# Six-axis industrial arm for college robot cells

**Who and why**
- Regional training authorities equip technical colleges with machine-tending and assembly cells, and buy by tender.
- Students will crash the arm. College technicians maintain it with hand tools.

**What it must do**
- Carry 8 kg at the tool face, and withstand 200 N there (the load at 2.5 g).
- Reach 1004 mm from the base axis to the wrist centre.
- Repeat a position within ±0.05 mm.
- Speeds of at least 250°/s at the base, 120°/s at shoulder and elbow, 500°/s at tool roll.
- Travel of at least ±150° at the base, 100° forward and 60° back at the shoulder, ±240° forearm roll, ±110° wrist bend, ±320° tool roll.
- If control fails at full speed and load, base, shoulder and elbow must stop without damage to the main structure. A cheap part may be sacrificed.

**What it must fit**
- Stand: four M10 threads on a 168 mm square.
- Base with connectors: within 230 × 330 mm.
- Tool face: ISO 9409-1-50-7-M6.
- Existing cabinet: 220 V AC, six 200 V servo axes, 2800 W in all.
- Two 4 mm air lines and a 24 V signal socket near the wrist.

**Conditions**
- Workshop dust and splashed coolant: IP54.
- At most 55 kg, for lifting onto the stand.
- Routine adjustment and consumables reachable with the arm on its stand. Changing the backup battery must not lose the axis positions.

**Business**
- 300 a year. Middle price: tenders weigh cost against upkeep.
- The maker is a machine builder with a machining shop and an assembly bench. It makes no motors or gears, and this volume doesn't pay for hardened production tooling.

# The design

## What the level arm asks of each axis

The worst steady case is the arm stretched level. The tool face is then 400 + 512.5 + 83 = 995.5 mm from the shoulder axis J2, so 8 kg gives 78 N m. The links add about 100 N m, and I estimate 174 to 180 N m in all.

Backlash decides the reducers. One arcminute at 1004 mm is 0.29 mm, so an ordinary planetary gearhead can't repeat within 0.05 mm. All six axes get bought strain-wave units with crossed-roller bearings.

Motor torque at the joint is power / 314 rad/s × ratio × 0.7. For J1 that is 3.18 × 80 × 0.7 = 178 N m.

| Axis | Steady load, N m | Reducer rated / peak | Motor, W | Motor at joint | Top speed, and motor rpm |
|---|---|---|---|---|---|
| J1 base | none | 118 / 304 | 1000 | 178 | 297.5°/s, 3970 |
| J2 shoulder | 174–180 | 178 / 459 | 1000 | 267 | 138.5°/s, 2770 |
| J3 elbow | 75 | 87 / 217 | 400 | 107 | 166°/s, 3320 |
| J4 forearm roll | 7 | 34 / 74 | 200 | 36 | 367.5°/s, 4900 |
| J5 wrist bend | 7 | 16 / 37 | 100 | 22 | 187.5°/s, 3125 |
| J6 tool roll | none if centred | 11 / 23 | 100 | 11 | 600°/s, 5000 |

J1 only accelerates. The stretched arm has about 18 kg m², so 304 N m brings it to top speed in 0.3 s. The powers add up to the cabinet's 2800 W. Every motor has a brake and a multi-turn encoder.

## A fork at the shoulder, with the motors inside it

**One-sided or forked upper arm.** An arm beside the shoulder must still hold a 140 mm long motor, so its middle lies at least 128 mm off centre. With the forearm in line with it, the 36 kg of arm and load put a constant 45 N m sideways on the J2 bearing. The harness would also have to go through or round the J2 reducer. I choose a fork: reducers in the near cheek, and hollow hubs with 6813 bearings in the far cheek. Belts stay on one side and cables on the other. The price is two pairs of bores finished in line. The far bearing's outer ring slides, so the reducer alone locates the joint along its axis.

**Motor on the joint or on a belt.** A J2 motor outside its reducer would stand more than 210 mm from the centre plane. Laid across the upper arm, it stays under covers that end at 114 mm. J2 and J3 therefore drive through 5M belts at 140 and 165 mm centres. Both motors add only 9.81 × (3.4 × 0.14 + 1.7 × 0.235) = 8.6 N m to J2.

**Base.** A motor on the J1 axis would block the harness. It stands upright in a rear box, 75 mm off the axis, and drives a hollow reducer. With connectors and the turning stop, the base takes 207 × 299 mm.

**Wrist.** The wrist swings in a second fork, and J5 and J6 have flat Ø62 reducers. J5 is belt-driven from 150 mm back. J6 is driven directly, and its motor and reducer share one Ø30 bore.

## Links for 300 a year

Milling the upper arm from solid would start from 547 × 166 × 172 mm, or 42 kg of aluminium. Pressure dies don't pay at this volume. Sand patterns do, and they allow cores, so the main links are A356 castings with 1.1° draft and machined seats.

Stress is low. The neck's waist is Ø75 with a 4 mm wall. It sees about 98 N m, 83 from the 200 N load and 15 from the links ahead: 98 N m / 15 cm³ = 6.5 MPa, where A356-T6 yields at about 165 MPa. Casting and stiffness set the walls.

| Pieces | Material | Process, and what it asks |
|---|---|---|
| Base, turret, upper arm, elbow, neck, fork, wrist | A356 | Sand cast, milled, painted; draft, and walls of mostly 4 to 7 mm |
| Side covers, end caps | A356 | Sand cast, faced; 3.5 mm walls |
| Roll ring, support hubs, input housing | 6061-T6 | Turned; hub pilot and bearing seat in one chucking |
| Service block | 6061-T6 | Milled |
| Tool flange, wrist stub, input shaft | C45 | Turned |
| Motor plates, nut bars, connector plate | S235 | Laser cut, then tapped; motor pilots bored |
| Stop finger, clamp ring | S355 | Laser cut |
| Turret cover, bottom plate, harness bridge | DC01 | Laser cut flat, 2 mm |
| J2 stop dog | C45 | Milled |
| J2 and J3 buffers | TPU | Milled from plate |
| Cable sleeves | Acetal | Turned |
| Gaskets, J1 stop pads | NBR | Cut from sheet |

At each reducer output a pilot centres the joint and a diamond pin clocks it. A joint unbolted there therefore goes back at nearly the same angle. After a reducer or belt change the axis is mastered anew.

## Stopping a runaway arm

**J1.** A dog on the turret meets one steel finger on the base, 1° past ±170.5°. The drive's peak gives 304 / 0.0955 = 3.2 kN. At the start of the root fillet that is 3.2 kN × 60 mm / 1000 mm³, about 190 MPa, which S355 holds. In a crash the finger folds and is replaced. The arm brings ½ × 18 × 5.19² = 242 J and the drive about 59 J. I estimate that the finger takes 320 J.

**J2.** A steel dog runs between two polyurethane buffers. Peak torque plus gravity is 637 N m, or 10 kN at 63.5 mm radius: about 18 MPa over the dog's full 18 × 30.5 mm, and more until the buffer has closed round its R3.5 edges. At top speed the arm brings about 42 J, the drive about 59 × (2770/3970)² = 29 J, and the weight another 22 J over 8° of squeeze. That is 93 J, against an estimated 75 J for a buffer squeezed by a third. If the motor still drives, its 459 N m add 64 J over those 8°. The dog is a separate piece because the upper arm has to slide over the drum first.

**J3.** A dog cast on the far cheek meets similar buffers: 292 N m / 83 mm = 3.5 kN, or 14 MPa on 24 × 10.5 mm. The arm brings about 17.5 J against an estimated 28 J; the weight adds 75 N m over 5°, or 6.5 J, which leaves 4 J for the drive's inertia, still to be worked out. A motor that keeps pushing adds 217 N m over the same 5°, or 19 J.

## Cables that twist, not bend

The harness follows the joint axes, so most joints only twist it. It packs to Ø17 at the base and passes an acetal sleeve of 28.8 mm bore, which keeps it off the spinning reducer shaft. It leaves the shoulder through the far hub, enters the elbow through the second hub, and goes through the hollow J4 reducer. J4 turns ±270°, so there the harness lies as a slack coil in the neck. Two air tubes and a signal lead end at the service block on the forearm. Sockets in the upper arm and fork let it part.

## Building and servicing

1. Join the J1 reducer and turret, lower them onto the base, then fit the J1 motor and belt.
2. Slide the upper arm over the drum. Add the J2 reducer, far hub and stop dog.
3. Fit the elbow the same way, then the J2 and J3 belts.
4. Add the neck with its reducer, then the J4 motor.
5. Build wrist and fork on the bench, and screw them to the neck.
6. Connect the harness, close the covers on gaskets and master the axes with gauge pins; J6 has two notches.

Motor plates slide ±1.2 mm. A spring balance tensions four of the belts, and a jack screw through the elbow's underside tensions J4's. The J1 plate is clamped from the top of the rear box. J2 and J3 are braked at the motor, so a slack belt would let the arm drop. Before its belt is loosened, each joint therefore creeps past its range at low speed until gravity holds it on its buffer, with the drive's torque limited only toward the buffer, as it must hold the arm up on the way: J2 at the front, J3 with the upper arm upright and the forearm folded back. The buffers then carry at most 180 N m / 63.5 mm = 2.8 kN, or 5.2 MPa, and 75 N m / 83 mm = 0.9 kN, or 3.6 MPa, against 18 and 14 MPa at peak torque. J4 and J5 are braked at the motor too: before their belts are loosened, the forearm is laid level and the tool hangs straight down, so that neither can drop.

With one cell socket, the cell could only be changed while the drives feed the encoders, beside motor contacts that may be live. The battery board therefore has two, each with its own diode. A loose holder with a cell of its own comes with the arm. It is plugged in first and keeps the axis positions while the fixed holder's cell is changed, with the cabinet off and locked.

## Check against the brief

The model that follows still lacks four changes asked for in this text: the switches ahead of the stops, the longer J2 buffers, their place on the stop dog, and stops for J4 and J5. All four hold up its release.

| Target | Verdict |
|---|---|
| 8 kg | Met for motor torque, also with the load centred 100 mm beyond the flange; J2's life rating is reached at the flange and passed beyond it |
| 200 N at the tool | To be tested; the neck holds it, and so do the foot's bolts, where about 340 N m of tilt is 0.9 kN on each of two M10 with a proof load of 56 kN, but the other links and the reducers' bearings have yet to be worked out |
| 1004 mm reach | Met: 90 + 400 + √(512.5² + 38²) = 1003.9 mm, which is 1004 to the millimetre |
| ±0.05 mm | To be tested |
| Speeds | Met by ratio, if the motors are bought for 5000 rpm |
| Travel | Met as drawn, but at the back of J2 only if the switch and the longer buffer take no more than 9°: ±170.5°; 115.5° and 69°; ±270°; −127° to +135°; ±360° |
| Runaway stop | Missed on paper at J2: 93 J against 75 J, and 157 J with the motor still driving, with friction and brake left out. J1 and J3 miss too if their motors keep pushing; with the motors off, J1, with only 6% in hand, and J3 are to be tested |
| Stand, tool face, footprint | Met; a tool's screws may go in 7.5 mm at most |
| Cabinet, air and signals | Met |
| IP54 | To be tested; lip seals, O-rings and gaskets are in place |
| 55 kg | Not shown yet: 50 kg is an estimate, and the switches, longer buffers and wrist stops come on top; the pieces' masses have to be added up and the first arm weighed |
| Service on the stand | The cell and belt tension are within reach: the cell is changed with the cabinet off, and J2 or J3 lies on its buffer while its belt is slack; changing J1's belt is to be tried, as the J1 motor's plugs must come off for it: they are reached from below, and on the stand only through the connector plate's opening, if at all. J4's belt has to pass over the harness and its arm plug, which also needs a trial. J1's finger and J3's buffers unscrew from outside. J2's buffers are reached only with the upper arm off, which misses the brief: they must sit on the stop dog and come out with it through a longer window in the far cheek, whose stiffness has to be worked out |
| Middle price | Not costed; drives, castings, assembly and upkeep have to be priced before release |

**Weak spots I accept, unless a change is named**
- J2 has no spare life rating. A load centred 100 mm beyond the flange adds 8 N m and exceeds 178 N m. The unit allows 281 N m on average over a cycle, and no larger one fits the cheek. Its life on a cell's working cycle must be calculated before release.
- The J1 finger's sum leaves out a motor that keeps pushing. A stronger finger would endanger the turret's dog. At 304 N m the 19 J in hand are gone after 3.6°, and the finger folds further. Switches ahead of the J1, J2 and J3 stops must cut the drives' torque; how far ahead has to be worked out, and it costs travel. They need a socket of their own on the connector plate, as both receptacles are full. A key must bridge those of J2 and J3 while the joint creeps onto its buffer for a belt change, and off it again.
- In a crash at full speed and load, the J2 buffer is squeezed by more than the third that it is sized for. The buffers must be longer; how much has to be worked out, as they and the switches have only 9° of travel to spare at the back.
- The three wrist axes have no hard stops and rely on software limits and brakes. This stays open: a runaway J4 would overwind the harness, and J5 could drive the tool into the forearm, so stops for both have to be worked out.

design.py (build123d, millimetres) builds the pieces and their assembly, and ends with product, the parts list, where each made piece names the folder of its shop programs. Its other words: bodies: what moves as one, the first standing still; joins: how the copies of a body hold; joints: a tree, each at 0 in the pose drawn; couples: gears, screws, belts and cables; cables: drawn only; order: each copy with the way it comes from, and how far; show: about six seconds of the product at work; stands: false if it is held, hung or bolted down; mounted: what a wall, door or bench holds; part_of: the larger machine; yearly: how many are made in a year; spec: the ratings, loads, sizes and flows of such a product; drives: what moves each axis; tools: tool points with their payload; unit: two parts of one bought reducer or screw. Part 1 of 4:

FILE: design.py
"""Six-axis industrial arm: 8 kg at 1004 mm, forked upper arm, in-line wrist.

Each link is drawn in its own frame: X along the link, Y across it in the plane in which it swings, Z along its hinge.
Belts and reducers lie on the near side (+Z), the harness on the far side (-Z). The base is drawn as it stands.
"""

import math
from bisect import bisect
from collections import namedtuple
from functools import cache
from itertools import accumulate

from build123d import *


# ---------------------------------------------------------------- axes
SHOULDER_X, SHOULDER_Y = 90, 366
UPPER_LEN, ELBOW_RISE, FORE_LEN, HAND_LEN = 400, 38, 512.5, 83
POSE = {"J1": 90, "J2": 63.4, "J3": -45.3, "J4": 0, "J5": -39, "J6": 0}
RANGE = {"J1": (-170.5, 170.5), "J2": (-115.5, 69), "J3": (-50, 203.5), "J4": (-270, 270), "J5": (-127, 135), "J6": (-360, 360)}

# ---------------------------------------------------------------- shop sizes
DRAFT = math.tan(math.radians(1.1))
LEAD = 0.5  # lead-in chamfer of seats and spigots
SLIP, TIGHT = 0.03, 0.01  # off the diameter of a spigot, and on that of a bearing seat (m5)
PITCH = {3: 0.5, 4: 0.7, 5: 0.8, 6: 1.0, 8: 1.25, 10: 1.5, 12: 1.75}
CLEAR = {3: 3.4, 4: 4.5, 5: 5.5, 6: 6.6, 8: 9, 10: 11}
FLOAT, SLIDE = 1.0, 0.02  # room behind the outer ring of a support bearing, and round it (H7)
GASKET, SQUEEZED = 1.0, 0.8
COVER_WALL, PANEL = 3.5, 2

# ---------------------------------------------------------------- base
FOOT_HALF, FOOT_H, FOOT_CORNER, FOOT_BOLT, DATUM_HALF = 100, 28, 10, 84, 64
FOOT_SEAT, FOOT_GRIP = FOOT_H - 0.5, FOOT_H + 1.5  # under and over the washers
SIDE_DATUM = 101.5
BARREL_R, BASE_TOP = 85.2, 216
PAD_X, PAD_HALF, PAD_Z = 83.5, 37, (164, 172, 189)  # pads on the barrel's sides
LIFT_SPOTS, LIFT_TAP = [(-24, 180.5), (24, 180.5)], 12  # two M8 in each pad take the lifting brackets
BOX_HALF, BOX_REAR, BOX_TOP, SOLE_HALF = 73, 170, 192, 82  # motor and connector box behind the barrel

# ---------------------------------------------------------------- turret
TURRET_R, TURRET_FOOT, LEDGE, NECK_HALF, TURRET_FRONT = 83, 218, 247, 52, 86.5
FLARE_Y, FLARE_R = 246, 62  # the front of the neck is round about J1, and flares into the drum
DRUM_R, DRUM_HALF = 82.3, 58
SLANT, SLANT_X = 62, -57
HAUNCH_Y, HAUNCH_R = 256, (65, 37)  # cones that narrow the turret to its neck
DOG_X, DOG_Y, DOG_HALF, DOG_ROOT, DOG_BLEND, DOG_TAPER = (88, 103), (202.5, 238), 8, 10.5, 9, 1.5  # DOG_ROOT: its half width above the foot
TAIL_X, TAIL_TOP, TAIL_HALF = -100, 239, 8
PIN_R, PIN_LUG, PIN_BOSS, PIN_D, DRUM_PIN_ANGLE, ARM_PIN_ANGLES = 88, 5.5, 1, 4, -74, (-61, -66)  # J2 mastering lugs

# ---------------------------------------------------------------- upper arm
SHOULDER_R, ELBOW_R, CHEEK_IN, CHEEK_OUT = 83, 64, 59.5, 86
WAIST_FRONT, WAIST_REAR = ((86, -62), (344, -52)), ((72, 69), (362, 60))
ARM = [(0, 0, SHOULDER_R), *[(x, y - r, -r) for (x, y), r in zip(WAIST_FRONT, (100, 60))],
       (UPPER_LEN, 0, ELBOW_R), *[(x, y + 100, -100) for x, y in WAIST_REAR[::-1]]]
# The two mouths between the cheeks. Their rear halves leave J2 nine degrees and J3 seven to run into the buffers
SHOULDER_MOUTH = [(-90, -108, 20), (141, -108, 20), (107, -35, -20), (107, 12, -20), (91, 115, 20), (-90, 115, 20)]
ELBOW_MOUTH = [(520, -110, 20), (520, 119, 20), (212, 119, 20), (251, 20, -23), (259, -28, -25), (270, -110, 20)]
DRUM_CLEAR, MOUTH_WALL, MOUTH_BLEND = 86, 5, 15
ARM_COVER = (9, 27)  # height of its wall, and in all
ARM_TOP = [(x, y, r - 26) for x, y, r in ARM]
ARM_SCREW_X, SCREW_IN = (80, 150, 240, 320), 4.5

# ---------------------------------------------------------------- elbow
ELBOW_ROWS = [(-76.5, -20, 8, 14, 2.4), (-75, -30, 22, 25, 2.6), (-71, -41, 39, 36, 2.8), (-61, -53, 62, 46, 3), (-47, -62, 80, 51, 3),
              (-24, -69, 92, 54, 3), (0, -69, 94.5, 54, 3), (25, -68, 94.5, 54, 3), (50, -64, 94.5, 54, 2.9), (64, -60, 94, 53.5, 2.8),
              (69, -57, 92, 51.5, 2.7), (71, -54, 88.5, 48.5, 2.6)]
ELBOW_SPLIT, ELBOW_WALL, HUB_R = -50, 4.5, 48.5
NOSE_R, NOSE_END, NOSE_BLEND, NOSE_RIB = 47.5, 86, ((47.7, 79), (48.5, 73.5), (51, 68.5)), (54.5, 4.5)  # the blend: radius and x; the rib: radius and half width
BOSS_X, BOSS_D, BOSS_TOP, LAMP_X = (14, 60), 14, 98.5, -1

# ---------------------------------------------------------------- forearm; the neck counts from J3, the fork from J5
RING_R, RING_X = 47, (88, 97)
FORK_REAR, FORK_HALF, FORK_OUT, FORK_GAP, FORK_IN, FORK_END_R = -213, 47, 68, 56, 55, 37  # the cheeks are cast to FORK_GAP, the J5 seat is faced to FORK_IN
NECK_END, NECK_FLANGE = FORE_LEN + FORK_REAR, 8
NECK_TUBE = [(110, 46), (119, 43.5), (130, 41), (155, 38.3), (180, 37.5), (235, 38.5), (290, 41)]  # x, radius
NECK_WEDGE = [(140, 9, 28), (NECK_END - NECK_FLANGE, 43.5, 65)]  # x, half height, half width
NECK_BOLT_Y, NECK_BOLT_Z, NOTCH_R, SPOT_FACE = 35, 55, 7.5, 1.5
NECK_LUG, NECK_BLEND = (101, 111, 55), 12
FORK = [(FORK_REAR - 4, -43, 4), (-74, 33, 80), (0, 0, FORK_END_R), (-74, -33, 80), (FORK_REAR - 4, 43, 4)]
FORK_SWEEP = [(42, FORK_GAP), (76, 37), (92, 33)]  # radius and half width of the room in which the wrist swings
FORK_COVER = (7, 21)
FORK_LID = [(FORK_REAR + 4, -42.5, 4), (-112, 553.5, 600), (0, 0, 36.5), (-112, -553.5, 600), (FORK_REAR + 4, 42.5, 4)]
FORK_TOP = [(-184, -16.5, 7), *[(x, y, r - 23) for x, y, r in FORK_LID[1:4]], (-184, 16.5, 7)]
FORK_SCREWS = [(32, 0, 0), *[(x, side * y, side * a) for x, y, a in ((-11.5, 33, 82), (-100.5, 42, 90), (-208.5, 39.5, 180)) for side in (1, -1)]]  # x, y, way out
BLOCK_X, BLOCK_Y, BLOCK_HALF = (-186, -156), (49, 68.5), 27
FORK_PAD = (-117, -77, 49.5, 56)  # from and to x, height and half width

# ---------------------------------------------------------------- wrist
WRIST_ROWS = [(-66.5, -5, 13, 9, 2.4), (-65, -13, 17, 16, 2.6), (-61, -21, 24, 23, 2.9), (-53, -27, 34, 27.5, 3.2), (-38, -32, 43, 31, 3.2),
              (-15, -34, 45, 39, 3), (5, -34, 39.5, 42, 2.6), (22, -33.2, 34, 38, 2.3), (35, -32.3, 32.5, 33.5, 2.15), (44, -31.7, 31.7, 31.9, 2), (52, -31.5, 31.5, 31.7, 2)]
WRIST_SPLIT, WRIST_NOSE, WRIST_R, WRIST_HALF, WRIST_BLEND = -38, 49, 35.5, 54, 4

# ---------------------------------------------------------------- stops and mastering
# J1, J2 and J3 meet their stops this far past each end of their ranges
OVERRUN, J2_SQUEEZE = 1, 8
# The turret's dog meets a steel finger squarely. The finger holds the drive's peak. In a crash it folds at its root, stops the stretched, loaded arm
# and its motor before the dog could pass, and is changed with its pads
FINGER_Y, FINGER_Z, FINGER_THICK, FINGER_HALF = (83.5, 162, 180), 201, 15, 10  # y of its tip, root and back
FINGER_SCREW, FINGER_SCREWS, FINGER_EAR, FINGER_TAP, FINGER_BOSS = 10, [(-42, 150), (42, 150)], 12, 20.5, 12  # the boss hangs under the roof
STOP_PAD, STOP_PAD_SIZE, STOP_ANGLE = 2, (21, 14), 180 - RANGE["J1"][1] - OVERRUN
# A dog on the far cheek runs between two polyurethane buffers of 55 Shore D. That of J2 is steel, and reaches through the cheek into a trough of the drum;
Stop = namedtuple("Stop", "r angle wide thick track floor buffer")  # the dog's place on the upper arm and its section; the track's width and floor; length, width and height
ARM_STOPS = {"J2": Stop(63.5, -90, 18, 22, 27, -24, (27, 20, 32)), "J3": Stop(83, 180, 24, 16, 28, -46, (22, 24, 12))}
STOP_GAP, STOP_CORNER, STOP_PLAY, STOP_FLANGE, STOP_SCREW, STOP_SPREAD = 1.5, 3.5, 0.04, (20, 15), 8, 22.5  # the flange: width and thickness
HEEL_PLAY, HEEL_WALL, HEEL_HEAD, HEEL_SINK, HEEL_TAP, TRACK_WALL, RUN_OUT = 0.2, 5, 7.5, 4.5, 9, 5, 35  # a screw holds each buffer's round heel in a pocket
# A gauge pin through two lugs masters J1 at +15, J2 at -103 and J3, J4 and J5 at 0 degrees; J6 is at 0 when two notches are in line
BASE_PIN_ANGLE, BASE_LUG_TOP, J3_PIN_R, J3_PIN_ANGLE, J4_PIN_R, J5_PIN_R, FINE_PIN, FINE_LUG = 15, 200, 70, -58, 50.5, 41, 3, 4
LUG_TOP, WRIST_LUG_Z, WITNESS_D, WITNESS_LONG = -57, (-51, -42), 2, 5  # LUG_TOP: of the lugs that pass under the far cheek

# ---------------------------------------------------------------- bought drives
# The J4 motor's shaft is ordered 6 shorter than the catalogue's, and the keys of the thin hollow shafts are lower than DIN 6885's.
Servo = namedtuple("Servo", "frame length flange pilot boss pcd screw shaft reach plug grams")
SERVOS = {1000: Servo(80, 140, 8, 70, 3, 90, 6, 19, 35, 14, 3400), 400: Servo(60, 115, 7, 50, 3, 70, 5, 14, 30, 14, 1700),
          200: Servo(60, 92, 7, 50, 3, 70, 5, 14, 24, 14, 1200), 100: Servo(40, 96, 5, 30, 2.5, 46, 4, 8, 25, 9, 650)}
BRAKE_AT, ENCODER_AT = 0.58, 0.8  # shares of a servo's length
WATTS = {"J1": 1000, "J2": 1000, "J3": 400, "J4": 200, "J5": 100, "J6": 100}
RATIO = {"J1": 80, "J2": 120, "J3": 120, "J4": 80, "J5": 100, "J6": 50}
KEYS = {8: (2, 0.8), 14: (5, 2), 19: (6, 2.5), 28: (4, 1.5), 42: (5, 2)}  # shaft: width of its key, and how far it stands out

Bolts = namedtuple("Bolts", "count pcd d start")
Hat = namedtuple("Hat", "size hub neck ring thick cup boss rise shaft bore tail inner outer sleeve grams")  # hollow units
HATS = {"J1": Hat(32, 115, 15, 142, 22, 82, 76, 4, 42, 34, 36, Bolts(12, 100, 5, 15), Bolts(12, 132, 5, 15), Bolts(3, 56, 3, 0), 4100),
        "J4": Hat(20, 68, 8, 86, 18, 51, 56, 3, 28, 21, 26, Bolts(8, 62, 4, 22.5), Bolts(12, 79, 3, 15), Bolts(3, 38, 3, 0), 1150)}
Cup = namedtuple("Cup", "size flange thick body long output nose cover shaft outer inner oring grams")  # units with an input shaft
CUPS = {"J2": Cup(32, 138, 10, 113, 30, 80, 4, 70, 19, Bolts(12, 125, 6, 15), Bolts(8, 55, 8, 22.5), 70, 3700),
        "J3": Cup(25, 107, 10, 86, 22, 64, 4, 56, 14, Bolts(10, 96, 5, 18), Bolts(8, 42, 8, 22.5), 55, 1800)}
CLAMP_RING = (28, 56, 2)  # bore, outside, thickness: it spreads the 20 kN of each J3 output screw, and the joint slips at 500 N m
FLAT_D, FLAT_CASE, FLAT_LEN, FLAT_HUB, FLAT_SEAM, FLAT_GRAMS = 62, 21, 24, 36, 5, 460  # flat size 17 units of J5 and J6
FLAT_OUTER, FLAT_INNER = {"J5": Bolts(6, 56, 3, 30), "J6": Bolts(8, 56, 3, 22.5)}, {"J5": Bolts(8, 26, 4, 22.5), "J6": Bolts(6, 22, 4, 30)}
FLAT_RECESS, FLAT_WAY = {"J5": 42, "J6": 20}, 14  # the bore in the back, which is the pilot of J5, and the bore of the output
FLAT_SPIGOT = 3  # J6 has a spigot instead, which shares one bore with the boss of its motor
FLAT_ORING, J1_ORING, CORD = {"J5": 46, "J6": 34}, 84, 1.5  # that of J6 lies inside the motor's screws
WAVE_Z, WAVE_GRIP, END_SCREW, END_TAP = (4, 11), 0.3, 3, 6  # a screw in the shaft's end, which stops WAVE_GRIP short, clamps the wave generator to a shoulder
PLAY = 0.05
# A pilot centres each bolted joint, and a diamond pin clocks it. The pin's round shank is pressed flush into the made piece, never into a reducer, with its
# lands square to the radius. Pin and pilot then take up 0.085 (pins of 5) or 0.065 (pins of 3) of error in the distance between them
DOWEL, DOWEL_IN = 5, 5  # diameter, and the length of its shank
DOWEL_ANGLE, DOWEL_R = {"J1": 90, "J2": 0, "J3": 0, "J4": 0}, {"J3": 13}  # the others stand on the circle of their screws
FINE_DOWEL, FINE_IN, CASING_DOWEL, OUTPUT_DOWEL = 3, 4, (-28, 0), (14, 0)  # these clock both sides of J4, J5 and J6
DOWEL_LAND, DOWEL_APEX, DOWEL_SHORT = {DOWEL: 1, FINE_DOWEL: 0.8}, 60, 1  # the head stops DOWEL_SHORT off its hole's floor
DOWEL_PRESS, DOWEL_BAND = 0.03, 0.004  # the shank is ground oversize, within plus or minus DOWEL_BAND: 0.014 tight at least in its H7 hole

Belt = namedtuple("Belt", "pitch teeth width centres")  # HTD, 1:1
BELTS = {"J1": Belt(5, 40, 15, 75), "J2": Belt(5, 32, 15, 140), "J3": Belt(5, 24, 15, 165), "J4": Belt(3, 44, 9, 49.5), "J5": Belt(3, 30, 9, 150)}
Plate = namedtuple("Plate", "thick outline slots screw eyes")  # sliding motor plates; X is the way of the belt
J4_FORK = [(-35.5, -13, 6.5), (-24, -24, 6.5), (35, -36.5, -6), (49.5, -31, 7), (38, -18.5, -6)]  # open, so that the belt is in view and the harness stays
PLATES = {"J1": Plate(6, [(-39, -48, 6), (56, -48, 6), (56, 48, 6), (-39, 48, 6)], [(x, y) for x in (7, 50) for y in (-47, 47)], 5, [(54, 0)]),
          "J2": Plate(6, [(-51, -38, 6), (51, -38, 6), (51, 38, 6), (-51, 38, 6)], [(x, y) for x in (-49, 49) for y in (-32, 32)], 5, [(46, 0)]),
          "J3": Plate(6, [(-26, -38, 6), (26, -38, 6), (26, 38, 6), (-26, 38, 6)], [(x, y) for x in (-21, 21) for y in (-38, 38)], 4, [(0, -35), (0, 35)]),
          "J4": Plate(6, [*J4_FORK, *[(x, -y, r) for x, y, r in J4_FORK[::-1]]], [(x, side * y) for x, y in ((-35.5, 13), (BELTS["J4"].centres, 31)) for side in (1, -1)], 4, []),
          "J5": Plate(5, [(-17, -28, 5), (17, -28, 5), (17, 28, 5), (-17, 28, 5)], [(x, y) for x in (-13, 13) for y in (-27.5, 27.5)], 4, [(0, -24), (0, 24)])}
TENSION = 1.2  # a plate slides this far each way; a spring balance in its eyes draws it with 250, 280, 180 and 80 N (J1, J2, J3, J5) while it is screwed down
# The J4 plate is drawn by a jack screw through the elbow's underside, until the belt's span rings at 480 Hz (100 N on the shaft)
JACK, JACK_TAP, JACK_FACE, JACK_SEAT, JACK_EDGE = 3, 8.5, 9, -66, J4_FORK[0][0] - J4_FORK[0][2]

# ---------------------------------------------------------------- inside the base and the turret
DECK, ROOF, J1_MOTOR_Z = (184, 194), 185, 148
J1_SCREW_SEAT, NUT_BAR = 190.5, (12, 6)  # the J1 plate is clamped from the box's top and drawn through the hatch, with the robot on its stand
J1_SEAL, J2_SEAL = (142, 152, 6), (113, 125, 7)  # bore, outside, width
BASE_BORE = [(J1_SEAL[1], J1_SEAL[2]), (146, 19), (HATS["J1"].hub, BASE_TOP - DECK[1]), (74, BASE_TOP - DECK[0])]
KEYHOLE = [(0, 0, 78), (82, 45, -15), (BOX_HALF - 18, BOX_REAR - 20, 12), (18 - BOX_HALF, BOX_REAR - 20, 12), (-82, 45, -15)]
SOLE_RIM, SOLE_DEEP = 9, 5.5
SOLE_SCREWS = [(0, BOX_REAR - 3.5), *[(side * x, y) for x, y in ((31.5, -76), (82.5, 0), (71.5, 62), (71.5, 130)) for side in (1, -1)]]
FOOT_DOWELS = [(-FOOT_BOLT, -60), (FOOT_BOLT, -60)]
HATCH_HALF, HATCH_Z, HATCH_THICK, HATCH_RIM, HATCH_TAP = 59, (38, 187), 5, 12, 7.5
HATCH_SCREWS = [(x, z) for x in (5.5 - HATCH_HALF, HATCH_HALF - 5.5) for z in (HATCH_Z[0] + 6, sum(HATCH_Z) / 2, HATCH_Z[1] - 6)]
Socket = namedtuple("Socket", "at shell flange holes d pins pin amps grams")  # MIL-DTL-26482; pins: rings (count, diameter) round a middle one
SOCKETS = {"Power": Socket((23, 73), 24, 44.5, 34.9, 38, ((6, 10), (10, 19), (14, 28)), 1.6, 13, 75),
           "Signal": Socket((-26, 73), 18, 33.3, 27, 28.5, ((6, 7), (11, 13), (14, 19)), 1, 7.5, 45)}
SOCKET_BACK, FITTING_BACK = 11, 10  # how far receptacles and fittings reach behind their flanges
AIR_AT, EARTH_AT, EARTH_LONG = [(-36, 100), (-22, 100)], (-6, 101), 12
BOARD, BOARD_AT, BOARD_HOLES, BOARD_PILLAR = (72, 30, 1.6), (0, 123), (32, 11), 8
BOARD_IN, BOARD_SPARE, BOARD_OUT = (22, 7), (4, 7), (-6, -9)  # its sockets for the cell, for the loose holder during a change, and for the encoders
CELL_SOCKET = (8, 6, 6)
HOLDER, HOLDER_AT = (58, 17, 13), (0, 151)
J1_SEAT = DECK[1] + HATS["J1"].neck + HATS["J1"].thick
TURRET_FLOOR, TURRET_WALL = 244, 7
TURRET_BORE = [(HATS["J1"].ring + 1, J1_SEAT - TURRET_FOOT), (HATS["J1"].boss, TURRET_FLOOR - TURRET_FOOT)]
BACK_COVER, BACK_WINDOW, BACK_HALF = (3, 133), (20, 116, 38), 50  # measured up the slanted face
BACK_SCREWS = [(s, side * 44) for s in (10, 68, 126) for side in (1, -1)]
CLIP_BAR, CLIP_BAR_Z, TURRET_EARTH = (70, 14), -45, -20  # a bar across the turret, behind the window: middle and size up the slant, and its face
BASE_CLIP, BASE_CLIP_Z = (52, 8), 33

# ---------------------------------------------------------------- inside the upper arm and the elbow
ARM_SEAT, ARM_RIM, ARM_WALL, ARM_PULLEY = 70, 9, 5.5, 17
MOTOR_X = {"J2": BELTS["J2"].centres, "J3": UPPER_LEN - BELTS["J3"].centres}
PLATE_TAP = {"J2": 11.5, "J3": 13.5}  # the motor plates' threads; the two beside the shoulder drum end blind in their bosses
FAR_WINDOW = (98, 255, -43, 48)
OUTPUT_Z = {j: ARM_SEAT - c.long - c.nose for j, c in CUPS.items()}
WEB_Z = {"J2": 24, "J3": 38}
DRUM_BORE = [J2_SEAL[1:], (118, DRUM_HALF - OUTPUT_Z["J2"] - 3), (CUPS["J2"].output, DRUM_HALF - OUTPUT_Z["J2"])]
ELBOW_BORE = [(88, DRUM_HALF - OUTPUT_Z["J3"] - 3), (CUPS["J3"].output, DRUM_HALF - OUTPUT_Z["J3"])]
ARM_BEARING, WRIST_BEARING, INPUT_BEARING = (65, 85, 10), (25, 37, 7), (8, 22, 7)  # 6813, 6805, 608
IDLE_BORE = [(ARM_BEARING[1] + SLIDE, ARM_BEARING[2] + FLOAT), (80, 14)]
HUB_PILOT, HUB_FLANGE, HUB_THICK, HUB_BORE, HUB_BOLTS = 86, 106, 5, 57, Bolts(6, 97, 4, 30)
ARM_CLIP, UPPER_CLIP, FORK_CLIP, CLIP_THICK, CLIP_EAR = (76, 4), (322, -12), (-62, 0), 1.6, 7  # the screw stands CLIP_EAR outside the bore
CLIP_BORE = {"Base clip": 17, "Turret clip": 17, "Arm clip": 17, "Upper clip": 14, "Elbow clip": 8, "Fork clip": 7}  # each is that of its packed bundle
Coupler = namedtuple("Coupler", "at long wide high plug ways")  # where the harness parts; plug: length and width
COUPLERS = {"Arm": Coupler((274, UPPER_CLIP[1]), 30, 34, 22, (22, 34), [0]), "Fork": Coupler((-100, 0), 22, 22, 10, (13, 10), [-5.5, 5.5])}
ARM_EARTH, FORK_EARTH = (304, 20), (-100, -29)
BULKHEAD, J4_MOTOR_X = (54, 62), 28
PILLAR_LONG = BULKHEAD[0] - J4_MOTOR_X - PLATES["J4"].thick
J4_MOTOR_Y = ELBOW_RISE - BELTS["J4"].centres
NOSE_BORE = [(88, NOSE_END - BULKHEAD[1] - 3), (HATS["J4"].hub, NOSE_END - BULKHEAD[1]), (50, NOSE_END - BULKHEAD[0])]
PILLARS = [(J4_MOTOR_Y + y, z) for y, z in PLATES["J4"].slots]
ELBOW_CAP_SCREWS = [(y, side * z, side * 90) for y, z in ((48, 40.5), (-24, 42)) for side in (1, -1)]  # y, z, way out
LAMP_SEAT = 93.5
BRIDGE_PILLAR, BRIDGE_HOLE, BUNDLE = 12, 20, 11.6  # the harness is gripped at both ends of its slack coil in J4
ELBOW_CLIP, CLINCH_HOLE = (24, 15), 5.4  # on the bridge; it grips the leads that end in the elbow

# ---------------------------------------------------------------- inside the forearm and the wrist
NECK_WALL, NECK_BORE, NECK_PILOT, NECK_WAY, NECK_DOWEL = 4, 66, 50, 40, (0, 38)
FORK_WALL, FORK_SEAT = 4, 60
FORK_POCKET, FORK_WINDOW = (27, 36), (-197, -112, -29, 29)
HOUSING_THICK, HOUSING_FLAT = 3, 27.5  # the flat clears the cover's front screw
HOUSING_POCKET = [(0, 0, FLAT_D / 2 + 0.5), (HOUSING_FLAT - 6, -15, 6.5), (HOUSING_FLAT - 6, 15, 6.5)]
STUB_PILOT, STUB_FLANGE, STUB_THICK, STUB_BORE, STUB_BOLTS = 38, 54, 3.5, 19, Bolts(4, 46, 3, 45)
STUB_SEAT = [(STUB_FLANGE + 1, FORK_OUT - FORK_SEAT), (STUB_PILOT, FORK_OUT - FORK_GAP)]
J5_PULLEY_Z, J5_HUB, INPUT_KEY = 69, 1, 8
BLOCK_POCKET, BLOCK_SCREWS, PORT_Y, PORT_Z = (-182, -162, 16, 16), [(-171, -21.5), (-171, 21.5)], 58.5, 11
WRIST_BORE = [(FLAT_D + 2, WRIST_HALF - FORK_IN + FLAT_CASE + 1), (FLAT_HUB, WRIST_HALF - FORK_IN + FLAT_LEN)]
WRIST_WEB, WRIST_ROOM, WRIST_LOFT, J6_MOTOR_X = 25, 22, 34.5, 41
WRIST_DATUM = 10  # a hole in the web, reamed with the J5 pilot; the bearing seat is bored true to it
WRIST_IDLE = [(WRIST_BEARING[1] + SLIDE, WRIST_BEARING[2] + FLOAT), (35, 12), (34, WRIST_HALF + WRIST_WEB)]
SHOULDER_OUT, J6_MOTOR = 0.5, SERVOS[WATTS["J6"]]  # a motor shaft's shoulder stands out of its boss
WAVE_HUB = {"J5": (WAVE_Z[0], 14), "J6": (J6_MOTOR_X - WRIST_NOSE + J6_MOTOR.boss + SHOULDER_OUT, J6_MOTOR_X - WRIST_NOSE + J6_MOTOR.reach + WAVE_GRIP)}
WEDGE_X, WEDGE_WAYS = (-31, -23), [(31, 6), (31, -6)]  # the rubber block that grips the J6 leads over the motor
WRIST_CAP_SCREWS = [(5, 26.5, 90), (5, -26.5, -90), (-27, 0, 180), (38.5, 0, 0)]
COVER_SEAT, CAP_SEAT = 5, 4  # metal under the screws' heads
SUNK_D = 2.24 * FLAT_INNER["J6"].d  # ISO 10642: the heads lie flush, and the recess keeps its whole depth for the tool
TOOL_D, TOOL_THICK, TOOL_RECESS, TOOL_BOLTS = 63, 7.5, (31.5, 6), Bolts(8, 50, 6, 0)  # ISO 9409-1-50-7-M6; the first hole takes the dowel
TOOL_DOWEL_DEEP = 6  # that hole is blind; a tool's screws go in 7.5 at most, since the reducer's screw heads stand 10 behind the face


# ================================================================ drawing helpers
UP, DOWN = (Align.CENTER, Align.CENTER, Align.MIN), (Align.CENTER, Align.CENTER, Align.MAX)
CUT, KEEP = Mode.SUBTRACT, Mode.INTERSECT


def polar(r, angle, centre=(0, 0)):
    return centre[0] + r * math.cos(math.radians(angle)), centre[1] + r * math.sin(math.radians(angle))


def ring(count, pcd, start=0, centre=(0, 0)):
    return [polar(pcd / 2, start + k * 360 / count, centre) for k in range(count)]


def four(a, b, centre=(0, 0)):
    return [(centre[0] + i * a, centre[1] + j * b) for i, j in ((1, 1), (-1, 1), (-1, -1), (1, -1))]


def along(line, x):
    (x0, y0), (x1, y1) = line
    return y0 + (y1 - y0) * (x - x0) / (x1 - x0)


def on(side, level, spots=((0, 0),)):
    """Places on a face that looks toward side ("+X" to "-Z"); spots give the two other coordinates, in the order x, y, z."""
    k, way = "XYZ".index(side[1]), 1 if side[0] == "+" else -1
    normal, first = [way * (i == k) for i in range(3)], (0, 1, 0) if k == 0 else (1, 0, 0)
    return [Location(Plane((*spot[:k], level, *spot[k:]), x_dir=first, z_dir=normal)) for spot in spots]


def oblong(x0, x1, y0, y1, r):
    return [(x0 + r, y0 + r, r), (x1 - r, y0 + r, r), (x1 - r, y1 - r, r), (x0 + r, y1 - r, r)]


def outline(circles, inset=0.0, z=0.0):
    """The face inside a line that runs anticlockwise round circles (x, y, r); a negative r is a hollow."""
    circles = [(x, y, r - inset) for x, y, r in circles]
    ways = [math.degrees(math.atan2(b[1] - a[1], b[0] - a[0]) + math.asin((a[2] - b[2]) / math.dist(a[:2], b[:2]))) - 90
            for a, b in zip(circles, circles[1:] + circles[:1])]
    edges = []
    for k, (x, y, r) in enumerate(circles):
        turn = (ways[k] - ways[k - 1]) % 360 - (360 if r < 0 else 0)
        arc = [(*polar(r, ways[k - 1] + turn * t, (x, y)), z) for t in (0, 0.5, 1)]
        after = circles[(k + 1) % len(circles)]
        edges += [Edge.make_three_point_arc(*arc), Edge.make_line(arc[2], (*polar(after[2], ways[k], after), z))]
    return Face(Wire(edges))


def arc_slot(r, ends, width, centre=(0, 0), z=0.0):
    """The face of a slot along an arc, between two angles."""
    (a, b), half = ends, width / 2
    arcs = [[polar(r + half, t, centre) for t in (a, (a + b) / 2, b)], [polar(half, b + t, polar(r, b, centre)) for t in (0, 90, 180)],
            [polar(r - half, t, centre) for t in (b, (a + b) / 2, a)], [polar(half, a + t, polar(r, a, centre)) for t in (180, 270, 360)]]
    return Face(Wire([Edge.make_three_point_arc(*[(*p, z) for p in arc]) for arc in arcs]))


def stacked(*faces):
    return Solid.make_loft([face.outer_wire() for face in faces], ruled=True)


def drafted(circles, half, inset=0.0):
    """A slab from -half to half that leans in from its parting at z = 0."""
    return stacked(outline(circles, inset, -half), outline(circles, inset - half * DRAFT), outline(circles, inset, half))


def slab(circles, z0, z1, inset=0.0):
    return Solid.extrude(outline(circles, inset, z0), (0, 0, z1 - z0))


def block(x, y, z):
    (x0, x1), (y0, y1), (z0, z1) = map(sorted, (x, y, z))
    return Solid.make_box(x1 - x0, y1 - y0, z1 - z0, Plane((x0, y0, z0)))


def corners(points):
    """Points (r, z), with each (r, z, c) opened into a chamfer of c."""
    out = []
    for k, point in enumerate(points):
        for other in (points[k - 1], points[(k + 1) % len(points)]) if len(point) > 2 else (point,):
            share = point[2] / math.dist(point[:2], other[:2]) if len(point) > 2 else 0
            out.append(tuple(p + (q - p) * share for p, q in zip(point[:2], other[:2])))
    return out


def half_section(points):
    return Face(Wire.make_polygon([(r, 0, z) for r, z in corners(points)]))


def turned(points):
    return Solid.revolve(half_section(points), 360, Axis.Z)


def barrel(r, half):
    return turned([(0, -half), (r, -half), (r + half * DRAFT, 0), (r, half), (0, half)])


def section(x, y0, y1, half, n, lean):
    """A rounded section across X; n is 2 for an ellipse and more for a fuller one. It leans in from z = 0 for draft."""
    mid, high, edges = (y0 + y1) / 2, (y1 - y0) / 2, []
    for side in (1, -1):
        turns = [k * math.pi / 400 for k in range(401)]
        rise = [math.sin(t) ** (2 / n) if 0 < k < 400 else 0 for k, t in enumerate(turns)]
        fine = [Vector(x, mid + (high - lean * half * r) * math.copysign(abs(math.cos(t)) ** (2 / n), math.cos(t)), side * half * r) for t, r in zip(turns, rise)]
        run = [0, *accumulate((b - a).length for a, b in zip(fine, fine[1:]))]
        spots = [(bisect(run, s := run[-1] * k / 12) - 1, s) for k in range(1, 12)]
        points = [fine[0], *(fine[i] + (fine[i + 1] - fine[i]) * ((s - run[i]) / (run[i + 1] - run[i])) for i, s in spots), fine[-1]]
        ways = [Vector(0, -lean, way * side).normalized() * (run[-1] / 12) for way in (1, -1)]
        edges.append(Edge.make_spline(points, ways, parameters=list(range(13)), scale=False))
    return Wire(edges)


def evened(rows, count):
    """Rows at even steps, on curves that pass through the given ones and never overshoot them."""
    steps = [math.hypot(b[0] - a[0], max(abs(v - u) for u, v in zip(a[1:4], b[1:4]))) for a, b in zip(rows, rows[1:])]
    rates = [[(v - u) / h for u, v in zip(a, b)] for a, b, h in zip(rows, rows[1:], steps)]
    slopes = [rates[0], *([2 * p * q / (p + q) if p * q > 0 else 0 for p, q in zip(a, b)] for a, b in zip(rates, rates[1:])), rates[-1]]
    out = []
    for i in range(count):
        s, k = i * sum(steps) / (count - 1), 0
        while k < len(steps) - 1 and s > steps[k]:
            s, k = s - steps[k], k + 1
        t, h = s / steps[k], steps[k]
        out.append([(1 + 2 * t) * (1 - t) ** 2 * a + t * (1 - t) ** 2 * h * p + t * t * (3 - 2 * t) * b + t * t * (t - 1) * h * q
                    for a, b, p, q in zip(rows[k], rows[k + 1], slopes[k], slopes[k + 1])])
    return out


def sculpted(rows, count=24, lean=0.035):
    """A smooth solid along X through rows (x, y0, y1, half width, n)."""
    return Solid.make_loft([section(*row, lean) for row in evened(rows, count)])


def level(shape, z):
    """The edges of a shape that lie flat at height z."""
    return [e for e in shape.edges() if all(abs((e @ t).Z - z) < 1e-3 for t in (0, 0.5, 1))]


def drill(places, d, depth):
    with Locations(*places):
        Cylinder(d / 2, depth, align=DOWN, mode=CUT)


def lug(r, angle, size, root, centre=(0, 0)):
    """The outline of a round lug at r, with flanks that spread to a link's edge at root."""
    return [(*polar(root - 3, angle - 7, centre), 2), (*polar(r, angle, centre), size), (*polar(root - 3, angle + 7, centre), 2)]


def counterbore(places, d, height=40):
    with Locations(*places):
        Cylinder(d / 2, height, align=UP, mode=CUT)


def tap(places, d, depth):
    """Blind threads, with the core hole two pitches deeper."""
    core, end = (d - PITCH[d]) / 2, -depth - 2 * PITCH[d]
    with Locations(*places):
        add(turned([(0, 0), (d / 2, 0), (d / 2, -depth), (core, -depth), (core, end), (0, end)]), mode=CUT)


def seat(places, steps):
    """A stepped bore (diameter, depth), each step with its lead-in."""
    profile, top = [(0, 0)], 0
    for d, depth in steps:
        profile += [(d / 2 + LEAD, -top), (d / 2, -top - LEAD), (d / 2, -depth)]
        top = depth
    with Locations(*places):
        add(turned([*profile, (0, -top)]), mode=CUT)


def spigot(places, d, height, play=SLIP):
    with Locations(*places):
        add(turned([(0, 0), ((d - play) / 2, 0), ((d - play) / 2, height, LEAD), (0, height)]))


# ================================================================ the skin
SLANT_FACE = Location(Plane((SLANT_X, LEDGE, 0), x_dir=(*polar(1, SLANT), 0), z_dir=(*polar(1, SLANT + 90), 0)))
ALONG_X, ALONG_Y = Rot(0, 90, 0), Rot(-90, 0, 0)
SHOULDER, ELBOW_PIN, J4_AXIS = (SHOULDER_X, SHOULDER_Y), (UPPER_LEN, 0), (ELBOW_RISE, 0)
TAIL_PIN, DRUM_PIN, ARM_PINS = (TAIL_X + 8, 0), polar(PIN_R, DRUM_PIN_ANGLE, SHOULDER), [polar(PIN_R, a) for a in ARM_PIN_ANGLES]
BASE_PIN, CHEEK_PIN, ELBOW_HOLE = polar(-TAIL_PIN[0], 90 + BASE_PIN_ANGLE), polar(J3_PIN_R, J3_PIN_ANGLE, ELBOW_PIN), polar(J3_PIN_R, J3_PIN_ANGLE + 90)


def chord(joint):
    """The angle that a buffer spans on its track, from the middle of its heel to its nose."""
    stop = ARM_STOPS[joint]
    return 2 * math.degrees(math.asin(stop.buffer[0] / 2 / stop.r))


def heel_angles(joint):
    """On the drum or the elbow."""
    stop = ARM_STOPS[joint]
    low, high = sorted(stop.angle + 90 + end * (1 if joint == "J2" else -1) for end in RANGE[joint])
    past = OVERRUN + math.degrees(stop.thick / 2 / stop.r) + chord(joint)
    return low - past, high + past


def heels(joint, centre=(0, 0)):
    return [polar(ARM_STOPS[joint].r, angle, centre) for angle in heel_angles(joint)]


def buffer_places(joint, centre=(0, 0)):
    return [Pos(*spot) * Rot(0, 0, angle + side * (90 + chord(joint) / 2)) for spot, angle, side in zip(heels(joint, centre), heel_angles(joint), (1, -1))]


def track(joint, centre=(0, 0), inset=0.0, z=0.0):
    """The faces of a dog's track, which is wider than its buffers so that they can bulge. On the elbow it runs out where the flank falls away."""
    stop, (low, high) = ARM_STOPS[joint], heel_angles(joint)
    short = math.degrees(stop.track / 2 / stop.r)
    arcs = [(low + short, high - short)] if joint == "J2" else [(low + short, low + RUN_OUT), (high - RUN_OUT, high - short)]
    return [arc_slot(stop.r, ends, stop.track - 2 * inset, centre, z) for ends in arcs]


def heel_pockets(joint, centre=(0, 0), inset=0.0, z=0.0):
    stop = ARM_STOPS[joint]
    return [place * outline([(x, 0, stop.buffer[1] / 2 + HEEL_PLAY) for x in (0, stop.track / 2)], inset, z) for place in buffer_places(joint, centre)]


def cut_track(joint, centre=(0, 0)):
    floor = ARM_STOPS[joint].floor
    for face in track(joint, centre, z=floor) + heel_pockets(joint, centre, z=floor):
        add(Solid.extrude(face, (0, 0, -CHEEK_IN - floor)), mode=CUT)
    tap(on("-Z", floor, heels(joint, centre)), 4, HEEL_TAP)


def dog_face(joint, inset=0.0):
    """The section of a dog, on +X from its hinge. Its flanks meet the buffers squarely."""
    stop = ARM_STOPS[joint]
    half = math.degrees(stop.thick / 2 / stop.r)
    flank = [polar(way * stop.wide, half + chord(joint) / 2, polar(stop.r, half)) for way in (0.7, -0.7)]
    with BuildSketch(mode=Mode.PRIVATE) as dog:
        add(arc_slot(stop.r, (-30, 30), stop.wide))
        Polygon(*flank, *[(x, -y) for x, y in flank[::-1]], align=None, mode=KEEP)
        fillet(dog.vertices(), STOP_CORNER)
        if inset:
            offset(amount=-inset)
    return dog.face()


def barrel_r(z):
    return BARREL_R - (z - FOOT_H) * DRAFT


def leaning(circles, z0, z1, inset=0.0):
    return stacked(outline(circles, inset, z0), outline(circles, inset + (z1 - z0) * DRAFT, z1))


@cache
def base_skin(stock=0.0):
    corner, rear = FOOT_HALF - FOOT_CORNER, BOX_REAR - 12
    foot = [(-corner, 1 - corner, FOOT_CORNER), (corner, 1 - corner, FOOT_CORNER), (corner, corner, FOOT_CORNER), (SOLE_HALF + 6, FOOT_HALF + 6, -6),
            (SOLE_HALF - 12, rear + 6, 12), (12 - SOLE_HALF, rear + 6, 12), (-SOLE_HALF - 6, FOOT_HALF + 6, -6), (-corner, corner, FOOT_CORNER)]
    with BuildPart() as box:
        add(leaning(oblong(-BOX_HALF, BOX_HALF, 0, BOX_REAR - 1, 12), FOOT_H - 1, BOX_TOP))
        fillet(level(box.part, BOX_TOP), 7)
    with BuildPart() as skin:
        add(leaning(foot, -stock, FOOT_H, -stock * DRAFT))
        fillet(level(skin.part, FOOT_H), 1.5)
        with BuildSketch(Plane.XZ) as side:
            Polygon((0, FOOT_H - 1), (BARREL_R + 6, FOOT_H - 1), (BARREL_R + 6, FOOT_H), (BARREL_R, FOOT_H), (barrel_r(BASE_TOP - 7), BASE_TOP - 7),
                    (barrel_r(BASE_TOP) - 1.5, BASE_TOP), (barrel_r(BASE_TOP) - 1.6, BASE_TOP + stock), (0, BASE_TOP + stock), align=None)
            fillet(side.vertices().sort_by_distance((BARREL_R, FOOT_H, 0))[0], 5)
        revolve(axis=Axis.Z)
        add(box.part)
        for x, y in (((-DATUM_HALF, DATUM_HALF), (-FOOT_HALF - stock, 5 - FOOT_HALF)), ((-SIDE_DATUM - stock, SIDE_DATUM + stock), (-DATUM_HALF, DATUM_HALF))):
            add(leaning(oblong(*x, *y, 0.8), -stock, FOOT_H - 1.5) if stock else block(x, y, (0, FOOT_H - 1.5)))  # the datum pads are cast with draft and milled square
        add(block((-HATCH_HALF - 2, HATCH_HALF + 2), (BOX_REAR - 8, BOX_REAR + stock), (FOOT_H - 1, HATCH_Z[1] + 3)))
        add(stacked(*[outline(oblong(-x, x, -y, y, 2), 0, z) for (x, y), z in zip(((PAD_X - 9, PAD_HALF - 7), (PAD_X, PAD_HALF), (PAD_X - 0.3, PAD_HALF - 0.3)), PAD_Z)]))
        add(leaning([(*polar(78, 90 + BASE_PIN_ANGLE), 7), (*BASE_PIN, PIN_LUG + 0.5)], BOX_TOP - 1, BASE_LUG_TOP))
        with Locations(*on("+Z", FINGER_Z + stock, FINGER_SCREWS)):
            Cone(FINGER_EAR + 1.5, FINGER_EAR, FINGER_Z + stock - BOX_TOP + 3, align=DOWN)
    return skin.part


def haunch(inset=0.0):
    """What is left of the turret's round body beside its neck: two cones about an axis parallel to J2."""
    (wide, slim), z0, z1 = HAUNCH_R, NECK_HALF - inset, TURRET_R + 1 - inset
    with BuildPart() as keep:
        with Locations((0, HAUNCH_Y, 0)):
            add(turned([(0, -z1), (slim - 1, -z1), (wide, -z0), (wide, z0), (slim - 1, z1), (0, z1)]))
        add(block((-100, 100), (TURRET_FOOT - 10, HAUNCH_Y), (-100, 100)))
    return keep.part


def flare(inset=0.0):
    """All that lies behind the front of the turret's neck."""
    r, rim, top = TURRET_FRONT - inset, TURRET_FRONT + FLARE_R, SHOULDER_Y + DRUM_R
    with BuildPart() as keep:
        with BuildSketch():
            with BuildLine():
                arc = CenterArc((rim, FLARE_Y), FLARE_R + inset, 90, 90)
                Polyline(arc @ 1, (r, BOX_TOP), (0, BOX_TOP), (0, top), (rim, top), arc @ 0)
            make_face()
        revolve(axis=Axis.Y)
    return keep.part


@cache
def turret_skin(stock=0.0):
    foot = TURRET_FOOT - stock
    with BuildPart() as neck:
        add(drafted([(0, 190, 20), (110, 190, 20), (110, 335, 20), (10, 385, 20), (-45, 285, 20)], NECK_HALF))
        fillet(level(neck.part, NECK_HALF) + level(neck.part, -NECK_HALF), 14)
        add(flare(), mode=KEEP)
    with BuildPart() as skin:
        with Locations(Pos(0, foot, 0) * ALONG_Y):
            Cylinder(TURRET_R, 110, align=UP)
        add(haunch(), mode=KEEP)
        for side in ("+Z", "-Z"):
            counterbore(on(side, (DRUM_HALF - 2) * int(side[0] + "1"), [(SHOULDER_X, SHOULDER_Y)]), 2 * DRUM_CLEAR)
        for z in ((DRUM_HALF - 2, TURRET_R), (-TURRET_R, 2 - DRUM_HALF)):  # room for the cheeks with the rear buffer squeezed
            add(Pos(*SHOULDER) * Rot(0, 0, 90 + RANGE["J2"][1] + OVERRUN + J2_SQUEEZE) * slab(ARM, *z, -1), mode=CUT)
        add(neck.part & block((-100, 200), (foot, 500), (-100, 100)))
        with Locations((SHOULDER_X, SHOULDER_Y, 0)):
            add(barrel(DRUM_R, DRUM_HALF + stock))
        with BuildSketch(Plane.XY.offset(-100)):
            Polygon((-120, LEDGE), *[tuple((SLANT_FACE * Pos(s, 0, n)).position)[:2] for s, n in ((0, 0), (3, stock), (260, stock))], (-120, 480), align=None)
        extrude(amount=200, mode=CUT)
        add(drafted([(DOG_X[0] + 1.5, DOG_Y[0] + 1.5, 1.5), (DOG_X[1] - 2 - DOG_TAPER, DOG_Y[0] + 2, 2), (DOG_X[1] - 2.3, TURRET_FOOT + 2, 2),
                     (DOG_X[0] + 1.5, TURRET_FOOT + 2, 1.5)], DOG_HALF))
        z = DOG_ROOT + DOG_BLEND
        x = math.sqrt((TURRET_FRONT + DOG_BLEND - 0.2) ** 2 - z ** 2)
        root = [(TURRET_R - 3, -z - 1, 1), (x, -z, -DOG_BLEND), (DOG_X[1] - 2, 2 - DOG_ROOT, 2)]
        add(Plane.XZ * slab([*root, *[(u, -v, r) for u, v, r in root[::-1]]], -DOG_Y[1], -TURRET_FOOT - 0.5))
        add(drafted(oblong(TAIL_X, 4 - TURRET_R, TURRET_FOOT - 6, TAIL_TOP, 2), TAIL_HALF) & block((-110, 0), (foot, LEDGE), (-20, 20)))
        flank = [(DRUM_R - 4, -16, 2), (DRUM_R + 3.7, -10.5, -4), (PIN_R + PIN_LUG - 3, -3.5, 3)]
        add(Pos(*SHOULDER) * Rot(0, 0, DRUM_PIN_ANGLE) * slab([*flank, *[(u, -v, r) for u, v, r in flank[::-1]]], LUG_TOP, LUG_TOP + 13))
    return skin.part


def arm_gaps(grow=0.0):
    return [slab(mouth, -CHEEK_IN, CHEEK_IN, -grow) for mouth in (SHOULDER_MOUTH, ELBOW_MOUTH)]


def j3_dog():
    """Its inner edge is bevelled, to clear the elbow's flank."""
    stop = ARM_STOPS["J3"]
    inner, tip = stop.r - stop.wide / 2, stop.floor - STOP_GAP
    with BuildPart() as dog:
        extrude(Pos(0, 0, -CHEEK_IN) * dog_face("J3"), CHEEK_IN + tip, dir=(0, 0, 1))
        add(turned([(0, tip - 4), (inner - 1, tip - 4), (inner + 6, tip), (0, tip)]), mode=CUT)
    return Pos(*ELBOW_PIN) * Rot(0, 0, stop.angle) * dog.part


@cache
def upper_arm_skin(stock=0.0):
    shoulder, elbow = arm_gaps()
    with BuildPart() as skin:
        add(drafted(ARM, CHEEK_OUT + stock, stock * DRAFT))
        add([shoulder, elbow.fillet(MOUTH_BLEND, level(elbow, CHEEK_IN) + level(elbow, -CHEEK_IN))], mode=CUT)
        ramp = [(*polar(r, ARM_PIN_ANGLES[0] + a), size) for r, a, size in ((PIN_R, 0, PIN_LUG), (93, 21, 2), (78, -8, 2), (PIN_R + 2.5, -7.5, 2.5))]
        for shape in (ramp, lug(J3_PIN_R, J3_PIN_ANGLE, PIN_LUG, ELBOW_R, ELBOW_PIN)):
            add(slab(shape, -CHEEK_IN - 13, -CHEEK_IN))
        with Locations(*on("+Z", -CHEEK_IN, ARM_PINS[1:])):
            Cone(PIN_LUG - 1, PIN_LUG - 1.5, PIN_BOSS, align=UP)
        add(j3_dog())
        with Locations(*on("+Z", CHEEK_IN, plate_screws("J2", MOTOR_X["J2"])[:2])):  # these keep two threads blind
            Cylinder(5.5, 5, align=DOWN)
    return skin.part


def cover_body(rim, top, sizes, wall=0.0, below=0.0):
    """A side cover: a low wall, a wide bevel and a flat top, blended. With wall, the room under it."""
    low, high = sizes[0] - wall / 2, sizes[1] - wall
    with BuildPart() as body:
        add(stacked(outline(rim, wall - below * 0.035, -below), outline(rim, wall + low * 0.035, low), outline(top, wall * 0.3, high)))
        fillet(level(body.part, high), 14 - wall)
        fillet(level(body.part, low), 3.5 if wall == 0 else 0.3)
    return body.part


@cache
def elbow_body():
    return sculpted(ELBOW_ROWS)

@cache
def elbow_skin(stock=0.0):
    with BuildPart() as skin:
        add(elbow_body())
        add(block((-100, ELBOW_SPLIT - stock), (-100, 120), (-70, 70)), mode=CUT)
        add(barrel(HUB_R, DRUM_HALF + stock))
        with BuildSketch():
            with BuildLine():
                blend = ThreePointArc(*[(x, ELBOW_RISE + r) for r, x in NOSE_BLEND])
                Polyline(blend @ 1, (62, ELBOW_RISE + NOSE_BLEND[-1][0]), (62, ELBOW_RISE), (NOSE_END + stock, ELBOW_RISE), (NOSE_END + stock, ELBOW_RISE + NOSE_R), blend @ 0)
            make_face()
        revolve(axis=Axis((0, ELBOW_RISE, 0), (1, 0, 0)))
        with Locations(*on("+Y", BOSS_TOP + stock, [(x, 0) for x in BOSS_X])):
            Cone(BOSS_D / 2 + 1, BOSS_D / 2, 10, align=DOWN)
        add(block((64, NOSE_END + stock), (ELBOW_RISE + NOSE_R - 2, ELBOW_RISE + NOSE_RIB[0]), (-NOSE_RIB[1], NOSE_RIB[1])))
        stop, (upper, lower) = ARM_STOPS["J3"], heels("J3")
        r = stop.buffer[1] / 2 + HEEL_WALL
        for shape in ([(*upper, r), (*ELBOW_HOLE, PIN_LUG + 2)], [(*lower, r), (66, 6, 4), (60, -24, 4)]):  # the abutments of the J3 buffers
            add(stacked(outline(shape, 0.6, LUG_TOP), outline(shape, 0, stop.floor + HEEL_TAP + 4)))
    return skin.part


def ridged(y, z, r):
    """An oblong whose sides lean out to the parting at z = 0."""
    a, b, c, d = oblong(-y, y, -z, z, r)
    middle = y - r + (z - r) * DRAFT
    return [a, b, (middle, 0, r), c, d, (-middle, 0, r)]


def neck_notches(r, end):
    """The four scallops in which the fork's screws lie."""
    return [Plane.YZ * slab(oblong(*sorted((y - math.copysign(r, y), 2 * y)), *sorted((z - math.copysign(r, z), 2 * z)), r), 190, end)
            for y, z in four(NECK_BOLT_Y, NECK_BOLT_Z)]


@cache
def neck_skin(stock=0.0):
    root, (x1, high, wide) = RING_X[1] - stock, NECK_WEDGE[1]
    with BuildPart() as skin:
        with BuildSketch():
            with BuildLine():
                Spline(*NECK_TUBE)
                Polyline(NECK_TUBE[-1], (NECK_TUBE[-1][0], 0), (root, 0), (root, NECK_TUBE[0][1]), NECK_TUBE[0])
            make_face()
        revolve(axis=Axis.X)
        ends = [*NECK_WEDGE, (NECK_END + stock, high, wide)]
        add(stacked(*[Plane.YZ.offset(x) * outline(ridged(y, z, 6)) for x, y, z in ends]))
        fillet(skin.edges(Select.NEW), NECK_BLEND)
        add(neck_notches(NOTCH_R, x1 - SPOT_FACE), mode=CUT)
        add(drafted(oblong(NECK_LUG[0], NECK_LUG[1], 40, NECK_LUG[2], 1.5), 6))
    return skin.part


def fork_sweep(grow=0.0):
    side = [(r + grow * 0.8, z + grow) for r, z in FORK_SWEEP]
    return turned([(0, -side[0][1]), *[(r, -z) for r, z in side], *side[::-1], (0, side[0][1])])


@cache
def fork_skin(stock=0.0):
    with BuildPart() as skin:
        add(drafted(FORK, FORK_OUT + stock, stock * DRAFT))
        add(block((-250, FORK_REAR - stock), (-60, 60), (-80, 80)), mode=CUT)
        add(drafted(oblong(*FORK_PAD[:2], FORK_HALF - 3, FORK_PAD[2], 2), FORK_PAD[3]))
        add(fork_sweep(), mode=CUT)
        with Locations((0, 0, FORK_IN - stock)):  # the seat of the J5 reducer
            Cylinder(FLAT_D / 2 + 0.5, 4, align=UP)
        add(slab(lug(J5_PIN_R, 90, FINE_LUG, FORK_END_R), 2 - FORK_OUT, -FORK_GAP))
        add(block((BLOCK_X[0] - 1, BLOCK_X[1] + 1), (FORK_HALF - 1, BLOCK_Y[0] + stock), (-BLOCK_HALF - 1, BLOCK_HALF + 1)))
    return skin.part


@cache
def wrist_body():
    return sculpted(WRIST_ROWS)


@cache
def wrist_skin(stock=0.0):
    with BuildPart() as skin:
        add(wrist_body())
        add(barrel(WRIST_R, WRIST_HALF + stock))
        seam = [e for e in skin.edges().filter_by(GeomType.BSPLINE) if all(abs(math.hypot((e @ t).X, (e @ t).Y) - WRIST_R) < 1.2 for t in (0, 0.3, 0.6, 1))]
        fillet(seam, WRIST_BLEND)
        add(block((WRIST_SPLIT - stock, WRIST_NOSE + stock), (-60, 60), (-60, 60)), mode=KEEP)
        add(slab(lug(J5_PIN_R, 90, FINE_LUG, WRIST_R), *WRIST_LUG_Z))
    return skin.part


# ================================================================ castings
def bolts(circle, centre=(0, 0)):
    return ring(circle.count, circle.pcd, circle.start, centre)


def flat(spots):
    return [spot[:2] for spot in spots]


def notches(places, spots, d):
    """Seats for screw heads that run out through a cover's edge."""
    for place, spot in zip(places, spots):
        with Locations(place * Rot(0, 0, spot[2])):
            add(Solid.make_cylinder(d / 2, 40) + block((0, 14), (-d / 2, d / 2), (0, 40)), mode=CUT)


ARM_SCREWS = [*[(*polar(SHOULDER_R - SCREW_IN, a), a) for a in (90, 180, 270)], *[(*polar(ELBOW_R - SCREW_IN, a, ELBOW_PIN), a) for a in (-90, 0, 90)],
              *[(x, along(edge, x) - side * SCREW_IN, side * 90) for x in ARM_SCREW_X for edge, side in ((WAIST_FRONT, -1), (WAIST_REAR, 1))]]
J1_PLATE_SCREWS = [(y, BELTS["J1"].centres + x) for x, y in PLATES["J1"].slots]
J1_PLATE_TOP = J1_MOTOR_Z + PLATES["J1"].thick
J5_MOTOR = (-BELTS["J5"].centres, 0)
EAR = {name: bore / 2 + CLIP_EAR for name, bore in CLIP_BORE.items()}
COUPLER_EARS = {name: [(-6, side * (c.wide / 2 + 5)) for side in (1, -1)] for name, c in COUPLERS.items()}
COUPLER_SCREWS = {name: [(c.at[0] + x, c.at[1] + y) for x, y in COUPLER_EARS[name]] for name, c in COUPLERS.items()}
# The M4 threads for clips, sockets and earth leads
BASE_CLIP_SCREW, ELBOW_CLIP_SCREW = (BASE_CLIP[0] + EAR["Base clip"], BASE_CLIP[1]), (ELBOW_CLIP[0] - EAR["Elbow clip"], ELBOW_CLIP[1])
TURRET_THREADS = [(CLIP_BAR[0], EAR["Turret clip"]), (CLIP_BAR[0], TURRET_EARTH)]
ARM_THREADS = [(ARM_CLIP[0], ARM_CLIP[1] + EAR["Arm clip"]), (UPPER_CLIP[0], UPPER_CLIP[1] - EAR["Upper clip"]), *COUPLER_SCREWS["Arm"], ARM_EARTH]
FORK_THREADS = [(FORK_CLIP[0], FORK_CLIP[1] + EAR["Fork clip"]), *COUPLER_SCREWS["Fork"], FORK_EARTH]
STOP_HOLES = [polar(ARM_STOPS["J2"].r, side * STOP_SPREAD) for side in (1, -1)]
STOP_SPOTS = [polar(ARM_STOPS["J2"].r, ARM_STOPS["J2"].angle + side * STOP_SPREAD) for side in (1, -1)]
JACK_SPOT = (J4_MOTOR_X + PLATES["J4"].thick / 2, 0)
WITNESS = (TOOL_D / 2, 0)
BULKHEAD_BOSS = oblong(ELBOW_RISE - 33, ELBOW_RISE + 33, -35.5, 35.5, 28)
TURRET_DOWEL = (0, -HATS["J1"].outer.pcd / 2)


def plate_screws(joint, x):
    return [(x + a, b) for a, b in PLATES[joint].slots]


def dowel_spot(joint, circle, centre=(0, 0)):
    return [polar(DOWEL_R.get(joint, circle.pcd / 2), DOWEL_ANGLE[joint], centre)]


def base_room(stock=0.0):
    with BuildPart() as room:
        add(leaning(KEYHOLE, -3, ROOF, -0.5))
        fillet(level(room.part, ROOF), 5)
        for side in (1, -1):
            add(slab(oblong(*sorted((side * 39, side * 90)), J1_PLATE_SCREWS[0][1] - 10, J1_PLATE_SCREWS[-1][1] + 10, 6), J1_PLATE_TOP + 2, ROOF + 1), mode=CUT)
            for y, z in LIFT_SPOTS:
                add(slab(oblong(*sorted((side * (PAD_X - LIFT_TAP - 7.5), side * 90)), y - 8, y + 8, 4), z - 8, ROOF + 1), mode=CUT)
        add(slab(oblong(BASE_CLIP_SCREW[0] - 7, 90, BASE_CLIP[1] - 7, BASE_CLIP[1] + 7, 6), BASE_CLIP_Z, BASE_CLIP_Z + 13), mode=CUT)
        counterbore(on("+Z", J1_PLATE_TOP - stock, J1_PLATE_SCREWS), 10, 5)
        counterbore(on("+Z", DECK[0] - stock), 112, 5)
        counterbore(on("+Y", BOX_REAR - HATCH_TAP - 6, HATCH_SCREWS), 10, 10)
        window = oblong(HATCH_RIM - HATCH_HALF, HATCH_HALF - HATCH_RIM, HATCH_Z[0] + HATCH_RIM, HATCH_Z[1] - HATCH_RIM, 6)
        add(Plane.XZ * slab(window, -BOX_REAR - 4, 20 - BOX_REAR))
        counterbore(on("+Z", ROOF - FINGER_BOSS, FINGER_SCREWS), 2 * FINGER_EAR - 2, FINGER_BOSS + 2)
    return room.part
